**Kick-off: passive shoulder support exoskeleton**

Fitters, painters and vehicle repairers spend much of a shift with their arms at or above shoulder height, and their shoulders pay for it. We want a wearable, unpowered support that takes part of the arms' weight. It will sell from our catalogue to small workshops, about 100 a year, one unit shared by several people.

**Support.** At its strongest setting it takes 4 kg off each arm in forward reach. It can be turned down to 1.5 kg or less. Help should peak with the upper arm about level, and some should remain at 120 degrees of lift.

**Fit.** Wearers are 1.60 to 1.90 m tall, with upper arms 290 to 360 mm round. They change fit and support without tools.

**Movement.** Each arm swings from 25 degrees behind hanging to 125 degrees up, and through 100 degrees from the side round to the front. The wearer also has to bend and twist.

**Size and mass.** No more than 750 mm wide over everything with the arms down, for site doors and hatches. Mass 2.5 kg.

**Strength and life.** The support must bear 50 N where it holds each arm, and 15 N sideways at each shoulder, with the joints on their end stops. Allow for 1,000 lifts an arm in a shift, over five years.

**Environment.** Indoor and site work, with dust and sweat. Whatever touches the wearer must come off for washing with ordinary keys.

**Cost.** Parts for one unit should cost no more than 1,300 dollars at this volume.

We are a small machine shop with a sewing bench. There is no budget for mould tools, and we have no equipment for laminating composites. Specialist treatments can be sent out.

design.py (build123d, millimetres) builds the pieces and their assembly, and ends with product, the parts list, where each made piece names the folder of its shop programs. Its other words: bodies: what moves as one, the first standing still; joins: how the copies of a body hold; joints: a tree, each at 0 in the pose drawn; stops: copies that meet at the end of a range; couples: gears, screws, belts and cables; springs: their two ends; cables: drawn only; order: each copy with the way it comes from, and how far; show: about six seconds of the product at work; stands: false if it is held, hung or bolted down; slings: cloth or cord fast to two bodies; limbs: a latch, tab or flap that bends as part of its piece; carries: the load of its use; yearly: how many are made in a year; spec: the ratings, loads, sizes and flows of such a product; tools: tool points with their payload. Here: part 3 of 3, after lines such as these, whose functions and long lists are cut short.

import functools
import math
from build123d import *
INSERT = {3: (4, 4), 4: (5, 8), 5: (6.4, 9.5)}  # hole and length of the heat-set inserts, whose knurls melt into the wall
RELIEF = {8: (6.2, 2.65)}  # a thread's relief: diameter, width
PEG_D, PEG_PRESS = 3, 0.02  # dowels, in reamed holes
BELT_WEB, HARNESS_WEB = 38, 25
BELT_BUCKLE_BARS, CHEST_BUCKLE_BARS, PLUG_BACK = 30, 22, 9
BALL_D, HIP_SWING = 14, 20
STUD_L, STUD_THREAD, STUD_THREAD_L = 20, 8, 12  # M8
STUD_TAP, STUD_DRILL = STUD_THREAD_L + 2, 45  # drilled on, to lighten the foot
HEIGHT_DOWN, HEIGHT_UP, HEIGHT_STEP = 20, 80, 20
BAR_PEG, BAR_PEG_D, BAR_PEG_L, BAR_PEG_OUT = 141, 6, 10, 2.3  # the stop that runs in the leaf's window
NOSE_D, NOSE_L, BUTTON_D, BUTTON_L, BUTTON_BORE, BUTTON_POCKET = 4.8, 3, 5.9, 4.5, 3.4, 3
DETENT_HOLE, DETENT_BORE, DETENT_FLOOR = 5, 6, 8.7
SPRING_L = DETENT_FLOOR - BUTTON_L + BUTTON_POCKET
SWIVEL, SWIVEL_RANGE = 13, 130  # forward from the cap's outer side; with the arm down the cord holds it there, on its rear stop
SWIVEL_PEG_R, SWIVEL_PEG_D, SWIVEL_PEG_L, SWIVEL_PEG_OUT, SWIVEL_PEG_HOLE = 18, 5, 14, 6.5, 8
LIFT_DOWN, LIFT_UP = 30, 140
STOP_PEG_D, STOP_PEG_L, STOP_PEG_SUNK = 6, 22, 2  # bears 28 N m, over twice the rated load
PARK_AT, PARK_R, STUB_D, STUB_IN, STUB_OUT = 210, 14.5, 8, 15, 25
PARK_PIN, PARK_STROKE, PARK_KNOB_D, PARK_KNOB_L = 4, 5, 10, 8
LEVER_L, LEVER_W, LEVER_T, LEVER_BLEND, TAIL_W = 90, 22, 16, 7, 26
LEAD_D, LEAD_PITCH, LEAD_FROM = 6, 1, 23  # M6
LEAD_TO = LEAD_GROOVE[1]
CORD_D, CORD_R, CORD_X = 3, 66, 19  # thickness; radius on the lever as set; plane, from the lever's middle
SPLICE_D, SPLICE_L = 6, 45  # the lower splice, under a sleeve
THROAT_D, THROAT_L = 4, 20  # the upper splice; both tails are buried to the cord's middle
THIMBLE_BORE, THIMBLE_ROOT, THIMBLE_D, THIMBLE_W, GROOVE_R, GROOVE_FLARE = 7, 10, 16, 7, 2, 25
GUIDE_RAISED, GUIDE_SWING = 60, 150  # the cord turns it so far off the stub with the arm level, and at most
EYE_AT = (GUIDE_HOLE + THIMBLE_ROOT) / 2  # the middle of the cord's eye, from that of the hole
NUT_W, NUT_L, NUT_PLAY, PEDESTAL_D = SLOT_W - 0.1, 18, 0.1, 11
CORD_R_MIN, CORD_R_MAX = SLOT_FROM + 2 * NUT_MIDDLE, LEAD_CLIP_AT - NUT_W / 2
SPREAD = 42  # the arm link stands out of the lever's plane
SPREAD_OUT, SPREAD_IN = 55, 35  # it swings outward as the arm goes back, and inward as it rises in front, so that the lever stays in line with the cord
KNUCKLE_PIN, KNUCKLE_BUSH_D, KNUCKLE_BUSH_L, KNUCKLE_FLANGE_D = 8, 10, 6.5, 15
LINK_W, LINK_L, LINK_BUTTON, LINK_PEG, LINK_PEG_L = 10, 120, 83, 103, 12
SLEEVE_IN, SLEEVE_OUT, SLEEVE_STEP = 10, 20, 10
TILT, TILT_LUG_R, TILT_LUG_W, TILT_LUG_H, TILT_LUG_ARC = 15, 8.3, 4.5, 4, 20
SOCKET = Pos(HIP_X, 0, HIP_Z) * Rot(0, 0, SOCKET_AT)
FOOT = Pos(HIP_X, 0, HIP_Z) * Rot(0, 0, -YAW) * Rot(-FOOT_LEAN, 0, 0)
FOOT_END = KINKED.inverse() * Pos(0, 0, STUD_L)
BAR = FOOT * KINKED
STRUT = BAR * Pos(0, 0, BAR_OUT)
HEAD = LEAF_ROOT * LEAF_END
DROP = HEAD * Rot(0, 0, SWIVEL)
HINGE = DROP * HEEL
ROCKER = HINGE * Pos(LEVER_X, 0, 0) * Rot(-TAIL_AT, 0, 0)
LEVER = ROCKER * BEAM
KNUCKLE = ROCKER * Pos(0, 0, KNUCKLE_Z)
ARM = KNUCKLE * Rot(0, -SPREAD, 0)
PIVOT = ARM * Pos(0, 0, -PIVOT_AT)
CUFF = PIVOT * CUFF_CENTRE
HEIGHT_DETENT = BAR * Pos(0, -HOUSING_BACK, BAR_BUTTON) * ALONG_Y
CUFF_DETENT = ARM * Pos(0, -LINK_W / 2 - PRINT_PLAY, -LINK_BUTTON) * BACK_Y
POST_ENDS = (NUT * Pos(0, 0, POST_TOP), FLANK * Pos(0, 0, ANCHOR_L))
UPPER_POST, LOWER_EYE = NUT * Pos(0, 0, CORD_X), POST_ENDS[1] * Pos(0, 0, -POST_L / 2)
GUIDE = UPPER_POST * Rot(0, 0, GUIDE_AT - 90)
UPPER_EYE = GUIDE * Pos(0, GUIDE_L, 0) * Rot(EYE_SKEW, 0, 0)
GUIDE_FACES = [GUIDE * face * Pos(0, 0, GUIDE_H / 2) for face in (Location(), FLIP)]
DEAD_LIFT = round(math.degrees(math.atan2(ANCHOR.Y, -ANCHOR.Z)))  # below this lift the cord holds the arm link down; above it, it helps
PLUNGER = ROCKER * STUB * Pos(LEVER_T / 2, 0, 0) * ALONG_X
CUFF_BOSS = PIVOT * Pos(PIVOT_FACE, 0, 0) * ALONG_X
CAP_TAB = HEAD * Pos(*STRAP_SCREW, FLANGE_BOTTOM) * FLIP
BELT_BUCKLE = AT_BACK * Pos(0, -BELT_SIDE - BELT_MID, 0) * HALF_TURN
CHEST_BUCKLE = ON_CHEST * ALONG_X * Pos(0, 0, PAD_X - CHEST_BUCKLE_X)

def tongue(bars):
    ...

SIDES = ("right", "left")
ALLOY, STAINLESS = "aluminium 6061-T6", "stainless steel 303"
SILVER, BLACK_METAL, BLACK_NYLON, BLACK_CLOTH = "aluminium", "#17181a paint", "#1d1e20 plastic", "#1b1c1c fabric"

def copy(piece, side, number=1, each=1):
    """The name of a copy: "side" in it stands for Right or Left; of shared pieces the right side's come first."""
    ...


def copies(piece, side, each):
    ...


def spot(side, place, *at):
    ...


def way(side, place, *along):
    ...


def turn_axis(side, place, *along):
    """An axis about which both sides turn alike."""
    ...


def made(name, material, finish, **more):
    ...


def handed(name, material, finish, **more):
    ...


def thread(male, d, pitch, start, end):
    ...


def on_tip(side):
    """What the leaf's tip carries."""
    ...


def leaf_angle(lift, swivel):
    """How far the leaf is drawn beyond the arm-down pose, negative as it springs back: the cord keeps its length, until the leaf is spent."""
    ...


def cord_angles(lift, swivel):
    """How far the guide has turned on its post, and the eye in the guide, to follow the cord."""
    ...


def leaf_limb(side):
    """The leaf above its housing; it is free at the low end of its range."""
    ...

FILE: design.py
def side_bodies(side):
    one, all_of = lambda *pieces: [copy(piece, side) for piece in pieces], lambda piece, each: copies(piece, side, each)
    harness = one("side shoulder pad", "side patch", "side leaf strap", "Back tab", "Back lock", "side back strap", "Lock strap", "Front strap") + {
        "right": ["Long cross strap-1", "Ladder lock-2"], "left": ["Short cross strap-1", "Ladder lock-1", "Ladder lock-3", "Chest buckle-1", "Lock strap-3"],
    }[side]
    (upper_eye, post_washer), lower_end = zip(*[all_of(piece, 2) for piece in ("Cord eye", "Post washer")])
    bodies = {
        "bar": one("Ball stud", "Height bar", "Height peg") + [copy("Button spring", side, 1, 2)],
        "height button": [copy("Button", side, 1, 2)],
        "strut": one("Strut housing", "side leaf", "Strut cover", "Anchor post", "Thimble", "Anchor screw") + all_of("Strut screw", 4) + list(lower_end) + harness + on_tip(side),
        "drop link": one("side drop link", "Lift buffer", "Swivel peg", "Hinge pin", "Hinge screw") + all_of("Bearing outer ring", 2),
        "lever": one("Lever", "Hinge bush", "Fairlead", "Lift peg", "Parking plunger", "End plate") + all_of("Knuckle bush", 2) + all_of("End screw", 2),
        "parking pin": one("Parking pin"),
        "lead screw": one("Lead screw", "Lead screw clip"),
        "cord nut": [*one("Cord nut", "Post screw"), post_washer],
        "cord guide": one("Cord guide") + all_of("Guide bush", 2),
        "cord eye": [upper_eye],
        "arm link": one("side arm link", "Knuckle pin", "Sleeve peg") + [copy("Button spring", side, 2, 2)],
        "cuff button": [copy("Button", side, 2, 2)],
        "sleeve": one("side sleeve"),
        "cuff": one("Cuff shell", "Cuff insert", "Cuff bush", "Cuff screw", "Cuff pad", "Cuff liner", "side cuff cover", "Pile strap", "Hook strap") + all_of("Cuff binding", 2),
    }
    return {f"{side} {name}": members for name, members in bodies.items()}


def side_joins(side):
    of = lambda piece: copy(piece, side)
    belt, cross, chest = {"right": ("Short belt-1", "Long cross strap-1", "Chest strap-1"), "left": ("Long belt-1", "Short cross strap-1", "Lock strap-3")}[side]
    pad, front_lock = of("side shoulder pad"), f"Ladder lock-{SIDES.index(side) + 2}"
    # Webbing is sewn round the fixed bar of each lock and buckle; round the other it is only threaded, and is pulled to length
    fixed = [(belt, "Belt lock-1"), (belt, "Belt buckle-1")] if side == "right" else [(cross, "Ladder lock-1"), (chest, "Chest buckle-1")]
    # The suspenders are bar-tacked to the belt: the front one directly, the back one through the pad. Belt and cuffs come off by their screws, to be washed whole
    sewn = [
        *fixed, (belt, of("Hip pad")), (of("side hip plate"), of("Hip pad")), *[(cloth, of("Hip pad")) for cloth in (of("Hip liner"), *copies("Hip binding", side, 2))],
        (of("side back strap"), of("Hip pad")), (of("Back tab"), of("Back lock")), (of("Back tab"), pad), (of("side patch"), of("Back tab")), (of("side patch"), of("side leaf strap")),
        (cross, pad), (of("side leaf strap"), pad), (chest, pad), (of("Lock strap"), pad), (of("Lock strap"), front_lock), (of("Front strap"), belt), (of("Front strap"), of("Hip pad")),
        *[(cloth, of("Cuff pad")) for cloth in (of("Cuff liner"), of("side cuff cover"), *copies("Cuff binding", side, 2))], *[(of(strap), of("side cuff cover")) for strap in ("Pile strap", "Hook strap")],
    ]
    linked = [(of("side cuff cover"), of("Cuff shell")), (copy("Cord eye", side, 2, 2), of("Thimble"))]
    # The inserts are pressed in hot
    pressed = [
        *[(bush, of("side hip plate")) for bush in copies("Socket insert", side, 2)], (of("Cuff insert"), of("Cuff shell")), (of("Cap insert"), of("side cap")),
        *[(part, of("side drop link")) for part in (*copies("Bearing outer ring", side, 2), of("Swivel peg"), of("Lift buffer"))],
        *[(part, of("Lever")) for part in (of("Hinge bush"), of("Fairlead"), *copies("Knuckle bush", side, 2), of("Lift peg"))],
        *[(bush, of("Cord guide")) for bush in copies("Guide bush", side, 2)],
        (of("Height peg"), of("Height bar")), *[(of(pin), of("side arm link")) for pin in ("Knuckle pin", "Sleeve peg")],
    ]
    return [[*pair, how] for how, pairs in (("sew", sewn), ("linked", linked), ("press", pressed), ("glue", [(of("Parking plunger"), of("Lever"))])) for pair in pairs]


def side_joints(side):
    of = lambda piece: copy(piece, side)
    height_button, cuff_button = copies("Button", side, 2)

    def joint(name, kind, on, moves, place, along, limits, **more):
        axis = way(side, place, *along) if kind == "slide" else turn_axis(side, place, *along)
        return {"name": f"{side} {name}", "type": kind, "on": on if on == "wearer" else f"{side} {on}", "moves": f"{side} {moves}", "at": spot(side, place, 0, 0, 0), "axis": axis, **({"range": limits} if limits else {}), **more}

    turns = 360 / LEAD_PITCH * (1 if side == "right" else -1)
    assist = [CORD_R_MIN - CORD_R, CORD_R_MAX - CORD_R]
    raised = {f"{side} cord guide": -GUIDE_RAISED}  # the assistance is set with the arm raised, where the guide stands off the stub
    return [
        # The socket's mouth ends the ball's tilt and lean; its turn is ended only by the harness
        joint("hip", "ball", "wearer", "bar", FOOT, (0, 0, 1), {turn: [-HIP_SWING, HIP_SWING] for turn in ("tilt", "lean", "turn")}, holds_by="load"),
        joint("height button", "slide", "bar", "height button", HEIGHT_DETENT, (0, 0, -1), [0, NOSE_L]),
        joint("height", "slide", "bar", "strut", STRUT, (0, 0, 1), [-HEIGHT_DOWN, HEIGHT_UP], after={f"{side} height button": NOSE_L}, holds_by=[height_button, of("Strut housing")]),
        joint("swivel", "hinge", "leaf", "drop link", HEAD, (0, 0, 1), [0, SWIVEL_RANGE], holds_by="load"),
        joint("lift", "hinge", "drop link", "lever", ROCKER, (1, 0, 0), [-LIFT_DOWN, LIFT_UP], holds_by="load"),
        joint("parking pin", "slide", "lever", "parking pin", PLUNGER, (0, 0, -1), [0, PARK_STROKE], holds_by=[of("Parking pin"), of("Parking plunger")]),
        joint("knob", "hinge", "lever", "lead screw", LEVER, (0, 0, -1), sorted(travel * turns for travel in assist), after=raised),
        joint("assistance", "slide", "lever", "cord nut", LEVER * Pos(0, 0, CORD_R), (0, 0, 1), assist, after=raised, holds_by=[of("Cord nut"), of("Lead screw")]),
        joint("cord guide", "hinge", "cord nut", "cord guide", GUIDE, (0, 0, 1), [-GUIDE_SWING, 0], holds_by="load"),
        joint("cord eye", "hinge", "cord guide", "cord eye", UPPER_EYE, (1, 0, 0), None, slack=True, holds_by="load"),
        joint("spread", "hinge", "lever", "arm link", ARM, (0, -1, 0), [-SPREAD_IN - SPREAD, SPREAD_OUT - SPREAD], after={f"{side} lift": 90}, holds_by="load"),
        joint("cuff button", "slide", "arm link", "cuff button", CUFF_DETENT, (0, 0, -1), [0, NOSE_L]),
        joint("cuff length", "slide", "arm link", "sleeve", ARM * Pos(0, 0, -LINK_BUTTON), (0, 0, -1), [-SLEEVE_IN, SLEEVE_OUT], after={f"{side} cuff button": NOSE_L}, holds_by=[cuff_button, of("side sleeve")]),
        joint("cuff tilt", "hinge", "sleeve", "cuff", PIVOT, (1, 0, 0), [-TILT, TILT], holds_by="load"),
    ]


def buckle_joint(name, on, place, bars):
    """Pinched at its sides, the plug pulls right out."""
    return {
        "name": f"{name.lower()} buckle", "type": "slide", "on": on, "moves": f"{name.lower()} plug", "at": spot("right", place, 0, 0, 0), "axis": way("right", place, 0, 0, -1), "range": [0, tongue(bars)],
        "comes_out": True, "holds_by": [f"{name} plug-1", f"{name} buckle-1"],
    }


def side_stops(side):
    of = lambda piece: copy(piece, side)
    pairs = {
        "height": ("Height peg", "side leaf"), "swivel": ("Swivel peg", "side cap"),
        "spread": ("side arm link", "Lever"), "cuff length": ("Sleeve peg", "side sleeve"), "cuff tilt": ("Cuff shell", "side sleeve"),
    }
    ranges = {joint["name"]: joint.get("range") for joint in side_joints(side)}
    ends = [(name, end, pair) for name, pair in pairs.items() for end in ranges[f"{side} {name}"]]
    ends += [("lift", -LIFT_DOWN, ("Lift peg", "side drop link")), ("lift", LIFT_UP, ("Lift peg", "Lift buffer")), ("cord guide", 0, ("Cord guide", "Parking plunger"))]
    return [{"joint": f"{side} {name}", "at": end, "between": [of(a), of(b)]} for name, end, (a, b) in ends]


def lead_couple(side):
    return {"follows": f"{side} assistance", "drive": f"{side} knob", "ratio": LEAD_PITCH / 360 * (1 if side == "right" else -1), "between": [copy("Cord nut", side), copy("Lead screw", side)]}


def side_springs(side):
    springs = zip(copies("Button spring", side, 2), ("bar", "arm link"), ("height button", "cuff button"), (HEIGHT_DETENT, CUFF_DETENT))
    return [
        {"copy": spring, "from": [f"{side} {seat}", spot(side, place, 0, 0, -DETENT_FLOOR)], "to": [f"{side} {button}", spot(side, place, 0, 0, SPRING_L - DETENT_FLOOR)]}
        for spring, seat, button, place in springs
    ]


def cord(side):
    """Straight from the upper eye to the lower one, and the two splices."""
    upper, lower = (Vector(spot(side, place, 0, 0, 0)) for place in (UPPER_EYE * Pos(0, EYE_AT, 0), LOWER_EYE))
    down, eye = (lower - upper).normalized(), THIMBLE_ROOT / 2 + CORD_D
    start, throat = ([f"{side} cord eye", list(upper + down * short), list(down)] for short in (eye, eye + THROAT_L))
    splice, end = ([f"{side} strut", list(lower - down * short), list(down)] for short in (eye + SPLICE_L, eye))
    return [{"d": d, "finish": "white plastic", "through": points} for d, points in ((CORD_D, [start, splice, end]), (THROAT_D, [start, throat]), (SPLICE_D, [splice, end]))]


def side_order(side):
    """The groups that make one side, each built on the bench.  The cord is spliced to length beforehand, and slips onto its posts with the arm link raised"""
    of, all_of = lambda piece: copy(piece, side), lambda piece, each: copies(piece, side, each)
    put = lambda members, place, along, travel, **more: {"put": [members] if isinstance(members, str) else members, "from": way(side, place, *along), "travel": travel, **more}
    group = lambda name, first, *steps: {"group": f"{side} {name}", "steps": [{"put": [first]}, *steps]}
    laid = lambda members, how: {"put": [members] if isinstance(members, str) else members, "in_place": how}
    up, down, out, inward, front, back = (0, 0, 1), (0, 0, -1), (1, 0, 0), (-1, 0, 0), (0, 1, 0), (0, -1, 0)
    buttons, springs = all_of("Button", 2), all_of("Button spring", 2)
    upper_eye, lower_eye = all_of("Cord eye", 2)
    ends = zip(POST_ENDS, all_of("Post washer", 2), (of("Post screw"), of("Anchor screw")))
    swung_in = {"at": spot(side, GUIDE, 0, 0, 0), "axis": turn_axis(side, GUIDE, 0, 0, -1), "angle": GUIDE_RAISED}
    into_fork = [{"put": [bush], "path": [way(side, KNUCKLE, 0, sign * (KNUCKLE_BUSH_L + 1), 0), way(side, KNUCKLE, 0, 0, -20)]} for bush, sign in zip(all_of("Knuckle bush", 2), (1, -1))]
    upper_bearing, lower_bearing = (list(rings) for rings in zip(all_of("Bearing inner ring", 2), all_of("Bearing outer ring", 2)))
    return [
        group(
            "cuff", of("Cuff shell"), put(of("Cuff insert"), CUFF_BOSS, up, 12), laid(of("Cuff pad"), "wound"), laid(of("Cuff liner"), "wound"), laid(all_of("Cuff binding", 2), "wound"),
            laid(of("side cuff cover"), "wound"), laid(of("Pile strap"), "wound"), laid(of("Hook strap"), "wound"),
        ),
        group("upper eye", of("Cord guide"), *[put(bush, face, up, 10) for bush, face in zip(all_of("Guide bush", 2), GUIDE_FACES)], laid(upper_eye, "wound")),
        group("lower eye", of("Thimble"), laid(lower_eye, "wound")),
        group(
            "arm link", of("side arm link"), put(springs[1], ARM, back, 15), put(buttons[1], ARM, back, 15),
            put(of("side sleeve"), ARM, down, 90, aside={buttons[1]: way(side, CUFF_DETENT, 0, 0, -NOSE_L)}), put(of("Sleeve peg"), ARM, front, 18),
        ),
        group("adjuster", of("Lead screw"), put(of("End plate"), LEVER, down, 70), put(of("Lead screw clip"), LEVER, back, 12), put(of("Cord nut"), LEVER, down, 50)),
        group(
            "lever", of("Lever"), *into_fork, put(of("Lift peg"), ROCKER, inward, 20), put(of("Hinge bush"), ROCKER, inward, 12), put(of("Fairlead"), ROCKER, out, 12),
            put([of("Parking plunger"), of("Parking pin")], ROCKER, out, 20), put(f"@{side} adjuster", LEVER, up, 65), put(all_of("End screw", 2), LEVER, up, 25),
            put(f"@{side} arm link", ROCKER, down, 25), put(of("Knuckle pin"), ARM, back, 30),
        ),
        group(
            "drop link", of("side drop link"), put(of("Swivel peg"), DROP, up, 12), put(of("Lift buffer"), HINGE, out, 12), put(lower_bearing, DROP, down, 5), put(of("Bearing spacer"), DROP, up, 20), put(upper_bearing, DROP, up, 10),
            put(of("Swivel pin"), DROP, up, 30), put(of("Swivel clip"), DROP, back, 25), put(f"@{side} lever", HINGE, out, 30), put(of("Hinge pin"), HINGE, out, 45), put(of("Hinge screw"), HINGE, inward, 15),
        ),
        group("cap", of("side cap"), put(of("Cap insert"), HEAD, down, 8)),
        group("bar", of("Height bar"), put(of("Ball stud"), FOOT, down, 20), put(of("Height peg"), BAR, back, 15), put(springs[0], BAR, front, 15), put(buttons[0], BAR, front, 15)),
        group(
            "strut", of("Strut housing"), put(f"@{side} bar", STRUT, back, 30), put(of("side leaf"), STRUT, back, 10), put(of("Strut cover"), STRUT, back, 10), put(all_of("Strut screw", 4), STRUT, back, 15),
            put(of("Anchor post"), STRUT, out, 10), put(f"@{side} cap", HEAD, front, 55),
            put(f"@{side} drop link", HEAD, down, 15), put(all_of("Cap washer", 2), HEAD, up, 10), put(all_of("Cap screw", 2), HEAD, up, 15),
            put(f"@{side} upper eye", POST_ENDS[0], up, 20, turn=swung_in), put(f"@{side} lower eye", POST_ENDS[1], up, 14),
            *[put(member, post, up, travel) for post, disc, screw in ends for member, travel in ((disc, 5), (screw, 20))],
            put(f"@{side} cuff", CUFF_BOSS, down, 10), put(of("Cuff bush"), CUFF_BOSS, up, 15), put(of("Cuff screw"), CUFF_BOSS, up, 25),
        ),
        group("hip plate", of("side hip plate"), put(all_of("Socket insert", 2), SOCKET, back, 12)),
        put(f"@{side} hip plate", SOCKET, back, 30), put(f"@{side} strut", SOCKET, back, 15), put(of("Socket cover"), SOCKET, back, 15), put(all_of("Socket screw", 2), SOCKET, back, 25),
    ]


def threaded(*members):
    """Cloth is laid in place and sewn, and webbing threaded through its locks"""
    return [{"put": [member], "in_place": "threaded"} for member in members]


def side_harness(side):
    screwed = [{"put": [copy(piece, side)], "from": way(side, CAP_TAB, 0, 0, 1), "travel": 10} for piece in ("Strap washer", "Strap screw")]
    return threaded(*[copy(piece, side) for piece in ("Front strap", "Lock strap", "side shoulder pad", "Back tab", "side back strap", "side leaf strap")]) + screwed


def arms(seconds, right, left=None):
    move = {}
    for side, angles in zip(SIDES, (right, left or right)):
        move[f"{side} leaf"] = leaf_angle(*angles[:2])
        move[f"{side} cord guide"], move[f"{side} cord eye"] = cord_angles(*angles[:2])
        for joint, angle in zip(("lift", "swivel", "spread", "cuff tilt", "hip.tilt", "hip.lean"), angles):
            move[f"{side} {joint}"] = -angle if side == "left" and joint.startswith("hip") else angle
    return {"move": move, "seconds": seconds}

HANGING, STARTING, FORWARD = (0, 0, 0, 0, 0, 0), (DEAD_LIFT, 0, -15, 5, 0, 0), (80, 26, -52, 3, 3, 2)
OVERHEAD, OUTWARD = (105, 16, -68, 10, 1, 1), (68, 0, -15, 14, -1, -2)

BEARING = {"bought": "flanged ball bearing F6901-2RS, 12 x 24 x 6", "material": "bearing steel 100Cr6", "finish": "steel"}
HARD_DOWEL = {"material": "bearing steel 100Cr6", "finish": "steel"}
INDEX_PLUNGER = {"bought": f"sprung index plunger with rest position, plain sleeve {STUB_D} x {STUB_IN + STUB_OUT}, hardened pin {PARK_PIN}", "material": "stainless steel 420", "finish": "stainless steel"}
POLYMER_BUSH = {"bought": "self-lubricating polymer flanged bush 8 x 10 x 7.5, flange 15 x 1", "material": "PA6-GF30", "finish": "#4a4c4e plastic"}  # it is filled with solid lubricant
ACETAL_BUCKLE = {"material": "acetal (POM)", "finish": BLACK_NYLON}
BELT_CLIP, CHEST_CLIP = ({"bought": f"side-release buckle for {web} mm webbing", **ACETAL_BUCKLE} for web in (BELT_WEB, HARNESS_WEB))

product = {
    "name": "Passive shoulder support exoskeleton",
    "yearly": 100,
    "pieces": {
        # The fabrics are nylon webbing, spacer fabric and hook-and-loop tape, and the foam is faced with mesh
        **made("Hip pad", "fabric", BLACK_CLOTH), **made("Hip liner", "foam", BLACK_CLOTH), **made("Hip binding", "fabric", "#111212 fabric"),
        **made("Short belt", "fabric", "#2b2d2a fabric"), **made("Long belt", "fabric", "#2b2d2a fabric"), **made("Belt tail", "fabric", BLACK_CLOTH),
        **handed("hip plate", "PA12", BLACK_NYLON), **made("Socket cover", "PA12", "#2f332f plastic"),
        **made("Ball stud", "alloy steel 42CrMo4", "zinc steel", threads=[thread(True, STUD_THREAD, 1.25, (0, 0, STUD_L + RELIEF[8][1]), (0, 0, STUD_L + STUD_THREAD_L))]),
        **made("Height bar", ALLOY, SILVER, threads=[thread(False, STUD_THREAD, 1.25, FOOT_END.position, (FOOT_END * Pos(0, 0, STUD_TAP)).position)]),
        **made("Button", STAINLESS, "stainless steel"), **made("Button spring", "stainless steel 304", "stainless steel"),
        **made("Strut housing", ALLOY, BLACK_METAL), **made("Strut cover", "aluminium 5052-H32", BLACK_METAL), **handed("leaf", "spring steel", "#202220 paint"), **made("Anchor post", "phosphor bronze", "bronze"),
        **handed("cap", "PA12", "#f6f7f2 plastic"), **made("Swivel pin", "alloy steel 42CrMo4", "zinc steel"), **made("Bearing spacer", ALLOY, SILVER), **handed("drop link", ALLOY, SILVER),
        **made("Lift buffer", "rubber PU", "black rubber"), **made("Fairlead", "acetal (POM)", BLACK_NYLON), **made("Cord guide", ALLOY, SILVER),
        **made("Hinge pin", STAINLESS, "stainless steel"), **made("Hinge bush", "acetal (POM)", BLACK_NYLON), **made("Lever", ALLOY, SILVER), **made("End plate", ALLOY, SILVER),
        **made("Lead screw", STAINLESS, "stainless steel", threads=[thread(True, LEAD_D, LEAD_PITCH, (0, 0, LEAD_FROM), (0, 0, LEAD_TO))]),
        **made("Cord nut", "alloy steel 42CrMo4", "nickel", threads=[thread(False, LEAD_D, LEAD_PITCH, (0, -NUT_W / 2, 0), (0, NUT_L - NUT_W / 2, 0))]), **made("Thimble", STAINLESS, "stainless steel"),
        **handed("arm link", ALLOY, SILVER), **handed("sleeve", "PA12", BLACK_NYLON), **made("Cuff bush", STAINLESS, "blackened steel"), **made("Cuff shell", "PA12", BLACK_NYLON),
        **made("Cuff pad", "fabric", BLACK_CLOTH), **made("Cuff liner", "foam", BLACK_CLOTH), **made("Cuff binding", "fabric", BLACK_CLOTH), **made("Pile strap", "fabric", "#262628 fabric"), **made("Hook strap", "fabric", "#262628 fabric"),
        **handed("cuff cover", "fabric", BLACK_CLOTH), **handed("shoulder pad", "fabric", BLACK_CLOTH), **handed("patch", "fabric", "#787b82 fabric"), **handed("back strap", "fabric", "#2b2d2a fabric"), **handed("leaf strap", "fabric", BLACK_CLOTH),
        **made("Back tab", "fabric", "#2b2d2a fabric"), **made("Long cross strap", "fabric", "#2b2d2a fabric"), **made("Short cross strap", "fabric", BLACK_CLOTH),
        **made("Chest strap", "fabric", BLACK_CLOTH), **made("Lock strap", "fabric", BLACK_CLOTH), **made("Front strap", "fabric", BLACK_CLOTH),
        "Belt lock": {"bought": "ladder lock for 38 mm webbing", "grams": 6, **ACETAL_BUCKLE},
        "Ladder lock": {"bought": "ladder lock for 25 mm webbing", "grams": 3, **ACETAL_BUCKLE},
        "Back lock": {"bought": "ladder lock for 25 mm webbing", "grams": 3, **ACETAL_BUCKLE},
        "Belt buckle": {**BELT_CLIP, "grams": 12},
        "Belt plug": {**BELT_CLIP, "grams": 8},
        "Chest buckle": {**CHEST_CLIP, "grams": 5},
        "Chest plug": {**CHEST_CLIP, "grams": 4},
        "Cord eye": {"bought": "3 mm polyethylene cord with a cover, its end spliced into an eye", "material": "twine", "finish": "white plastic", "grams": 1},  # the fibre is UHMWPE
        "Bearing inner ring": {**BEARING, "grams": 4},
        "Bearing outer ring": {**BEARING, "grams": 13},
        "Parking plunger": {**INDEX_PLUNGER, "grams": 11},
        "Parking pin": {**INDEX_PLUNGER, "grams": 7},
        "Knuckle bush": {**POLYMER_BUSH, "grams": 0.5},
        "Guide bush": {**POLYMER_BUSH, "grams": 0.5},
        # All screws in metal threads, and the ball studs, go in with medium threadlocker
        "Socket insert": {"bought": "INSERT M4x8"},
        "Cap insert": {"bought": "INSERT M3x4"},
        "Strap washer": {"bought": "ISO7089 M3", "finish": "blackened steel"},
        "Strap screw": {"bought": "ISO7380 M3x6", "finish": "blackened steel"},
        "Cuff insert": {"bought": "heat-set insert M5 x 9.5, 7.1 over its knurls, for a 6.4 hole", "material": "brass C360", "finish": "brass", "grams": 1.1, "threads": [thread(False, 5, 0.8, (0, 0, 0), (0, 0, -INSERT[5][1]))]},
        "Socket screw": {"bought": "ISO7380 M4x16", "finish": "blackened steel"},
        "Strut screw": {"bought": "ISO7380 M4x12", "finish": "stainless steel"},
        "Anchor screw": {"bought": "ISO7380 M4x16", "finish": "stainless steel"},
        "Post screw": {"bought": "ISO7380 M4x8", "finish": "stainless steel"},
        "Post washer": {"bought": "large washer ISO 7093, 4.3 x 12 x 1", "material": "stainless steel 304", "finish": "stainless steel", "grams": 0.8},
        "Cap screw": {"bought": "ISO7380 M5x8", "finish": "stainless steel"},
        "Cap washer": {"bought": "ISO7089 M5", "finish": "stainless steel"},
        "Hinge screw": {"bought": "ISO7380 M5x12", "finish": "stainless steel"},
        "End screw": {"bought": "ISO7380 M3x10", "finish": "stainless steel"},
        "Cuff screw": {"bought": "ISO7380 M5x20", "finish": "blackened steel"},
        "Swivel clip": {"bought": "DIN6799 9"},
        "Lead screw clip": {"bought": "DIN6799 4"},
        "Height peg": {"bought": f"ISO2338 {BAR_PEG_D}x{BAR_PEG_L}"},
        "Swivel peg": {"bought": f"hardened dowel ISO 8734, {SWIVEL_PEG_D} x {SWIVEL_PEG_L}", "grams": 2.1, **HARD_DOWEL},
        "Lift peg": {"bought": f"hardened dowel ISO 8734, {STOP_PEG_D} x {STOP_PEG_L}", "grams": 4.8, **HARD_DOWEL},
        "Sleeve peg": {"bought": f"ISO2338 {PEG_D}x{LINK_PEG_L}"},
        "Knuckle pin": {"bought": f"hardened dowel ISO 8734, {KNUCKLE_PIN} x {TAIL_W}", "material": "stainless steel 420", "finish": "stainless steel", "grams": 10},
    },
    "bodies": {"wearer": ["Hip pad-1", "Hip pad-2"], "belt plug": ["Belt plug-1"], "chest plug": ["Chest plug-1", "Chest strap-1"], **side_bodies("right"), **side_bodies("left")},
    "joins": [*side_joins("right"), *side_joins("left"), ["Belt tail-1", "Long belt-1", "sew"]],
    "joints": [*side_joints("right"), *side_joints("left"), buckle_joint("Belt", "wearer", BELT_BUCKLE, BELT_BUCKLE_BARS), buckle_joint("Chest", "left strut", CHEST_BUCKLE, CHEST_BUCKLE_BARS)],
    "stops": [*side_stops("right"), *side_stops("left")],
    "couples": [lead_couple(side) for side in SIDES],
    "springs": [*side_springs("right"), *side_springs("left")],
    "limbs": [leaf_limb(side) for side in SIDES],
    "slings": [
        *[[copy(strap, side), *ends] for side in SIDES for strap, ends in (
            ("side leaf strap", (f"{side} strut", f"{side} leaf")), ("side back strap", ("wearer", f"{side} strut")), ("Front strap", ("wearer", f"{side} strut")),
        )],
        ["Long cross strap-1", "right strut", "left strut"], ["Chest strap-1", "right strut", "chest plug"], ["Long belt-1", "wearer", "belt plug"],
    ],
    # No supply, motor, sensor or wire: the only cables are the two cords. Each runs from its guide on the lever to the foot of its own leaf, like a bowstring:
    "cables": [length for side in SIDES for length in cord(side)],
    "order": [
        {"put": ["Belt lock-1", "Belt buckle-1", "Belt plug-1"]}, *threaded("Short belt-1", "Long belt-1", "Hip pad-1", "Hip pad-2", "Hip liner-1", "Hip liner-2", "Belt tail-1"),
        *threaded(*copies("Hip binding", "right", 2), *copies("Hip binding", "left", 2)),
        *side_order("right"), *side_order("left"),
        {"put": ["Ladder lock-1", "Ladder lock-2", "Ladder lock-3", "Back lock-1", "Back lock-2", "Chest buckle-1", "Chest plug-1"], "from": [0, 1, 0], "travel": 40}, *side_harness("right"), *side_harness("left"),
        *threaded("Lock strap-3", "Chest strap-1", "Short cross strap-1", "Long cross strap-1", "Right patch-1", "Left patch-1"),
    ],
    "show": [arms(0.4, STARTING), arms(1, FORWARD), arms(0.8, OVERHEAD), arms(1, OUTWARD, OVERHEAD), arms(1, OVERHEAD, OUTWARD), arms(0.8, FORWARD), arms(0.9, STARTING), arms(0.4, HANGING)],
    "tools": [{"on": copy("Cuff shell", side), "at": spot(side, CUFF, 0, 0, 0), "payload_kg": 4} for side in SIDES],  # the weight taken off each arm in forward reach, at the highest setting
    "carries": [{"on": [copy("Cuff shell", side)], "newtons": 50} for side in SIDES],
    "stands": False,
    "spec": {
        "grams": 2500,
        "loads": [{"joint": f"{side} {name}", "newton_metres": torque} for side in SIDES for name, torque in (("lift", 12), ("swivel", 12), ("spread", 10), ("cuff tilt", 2.5), ("hip.tilt", 8.5))],  # against each stop: 50 N on the cuff, 15 N on the cap
    },
}
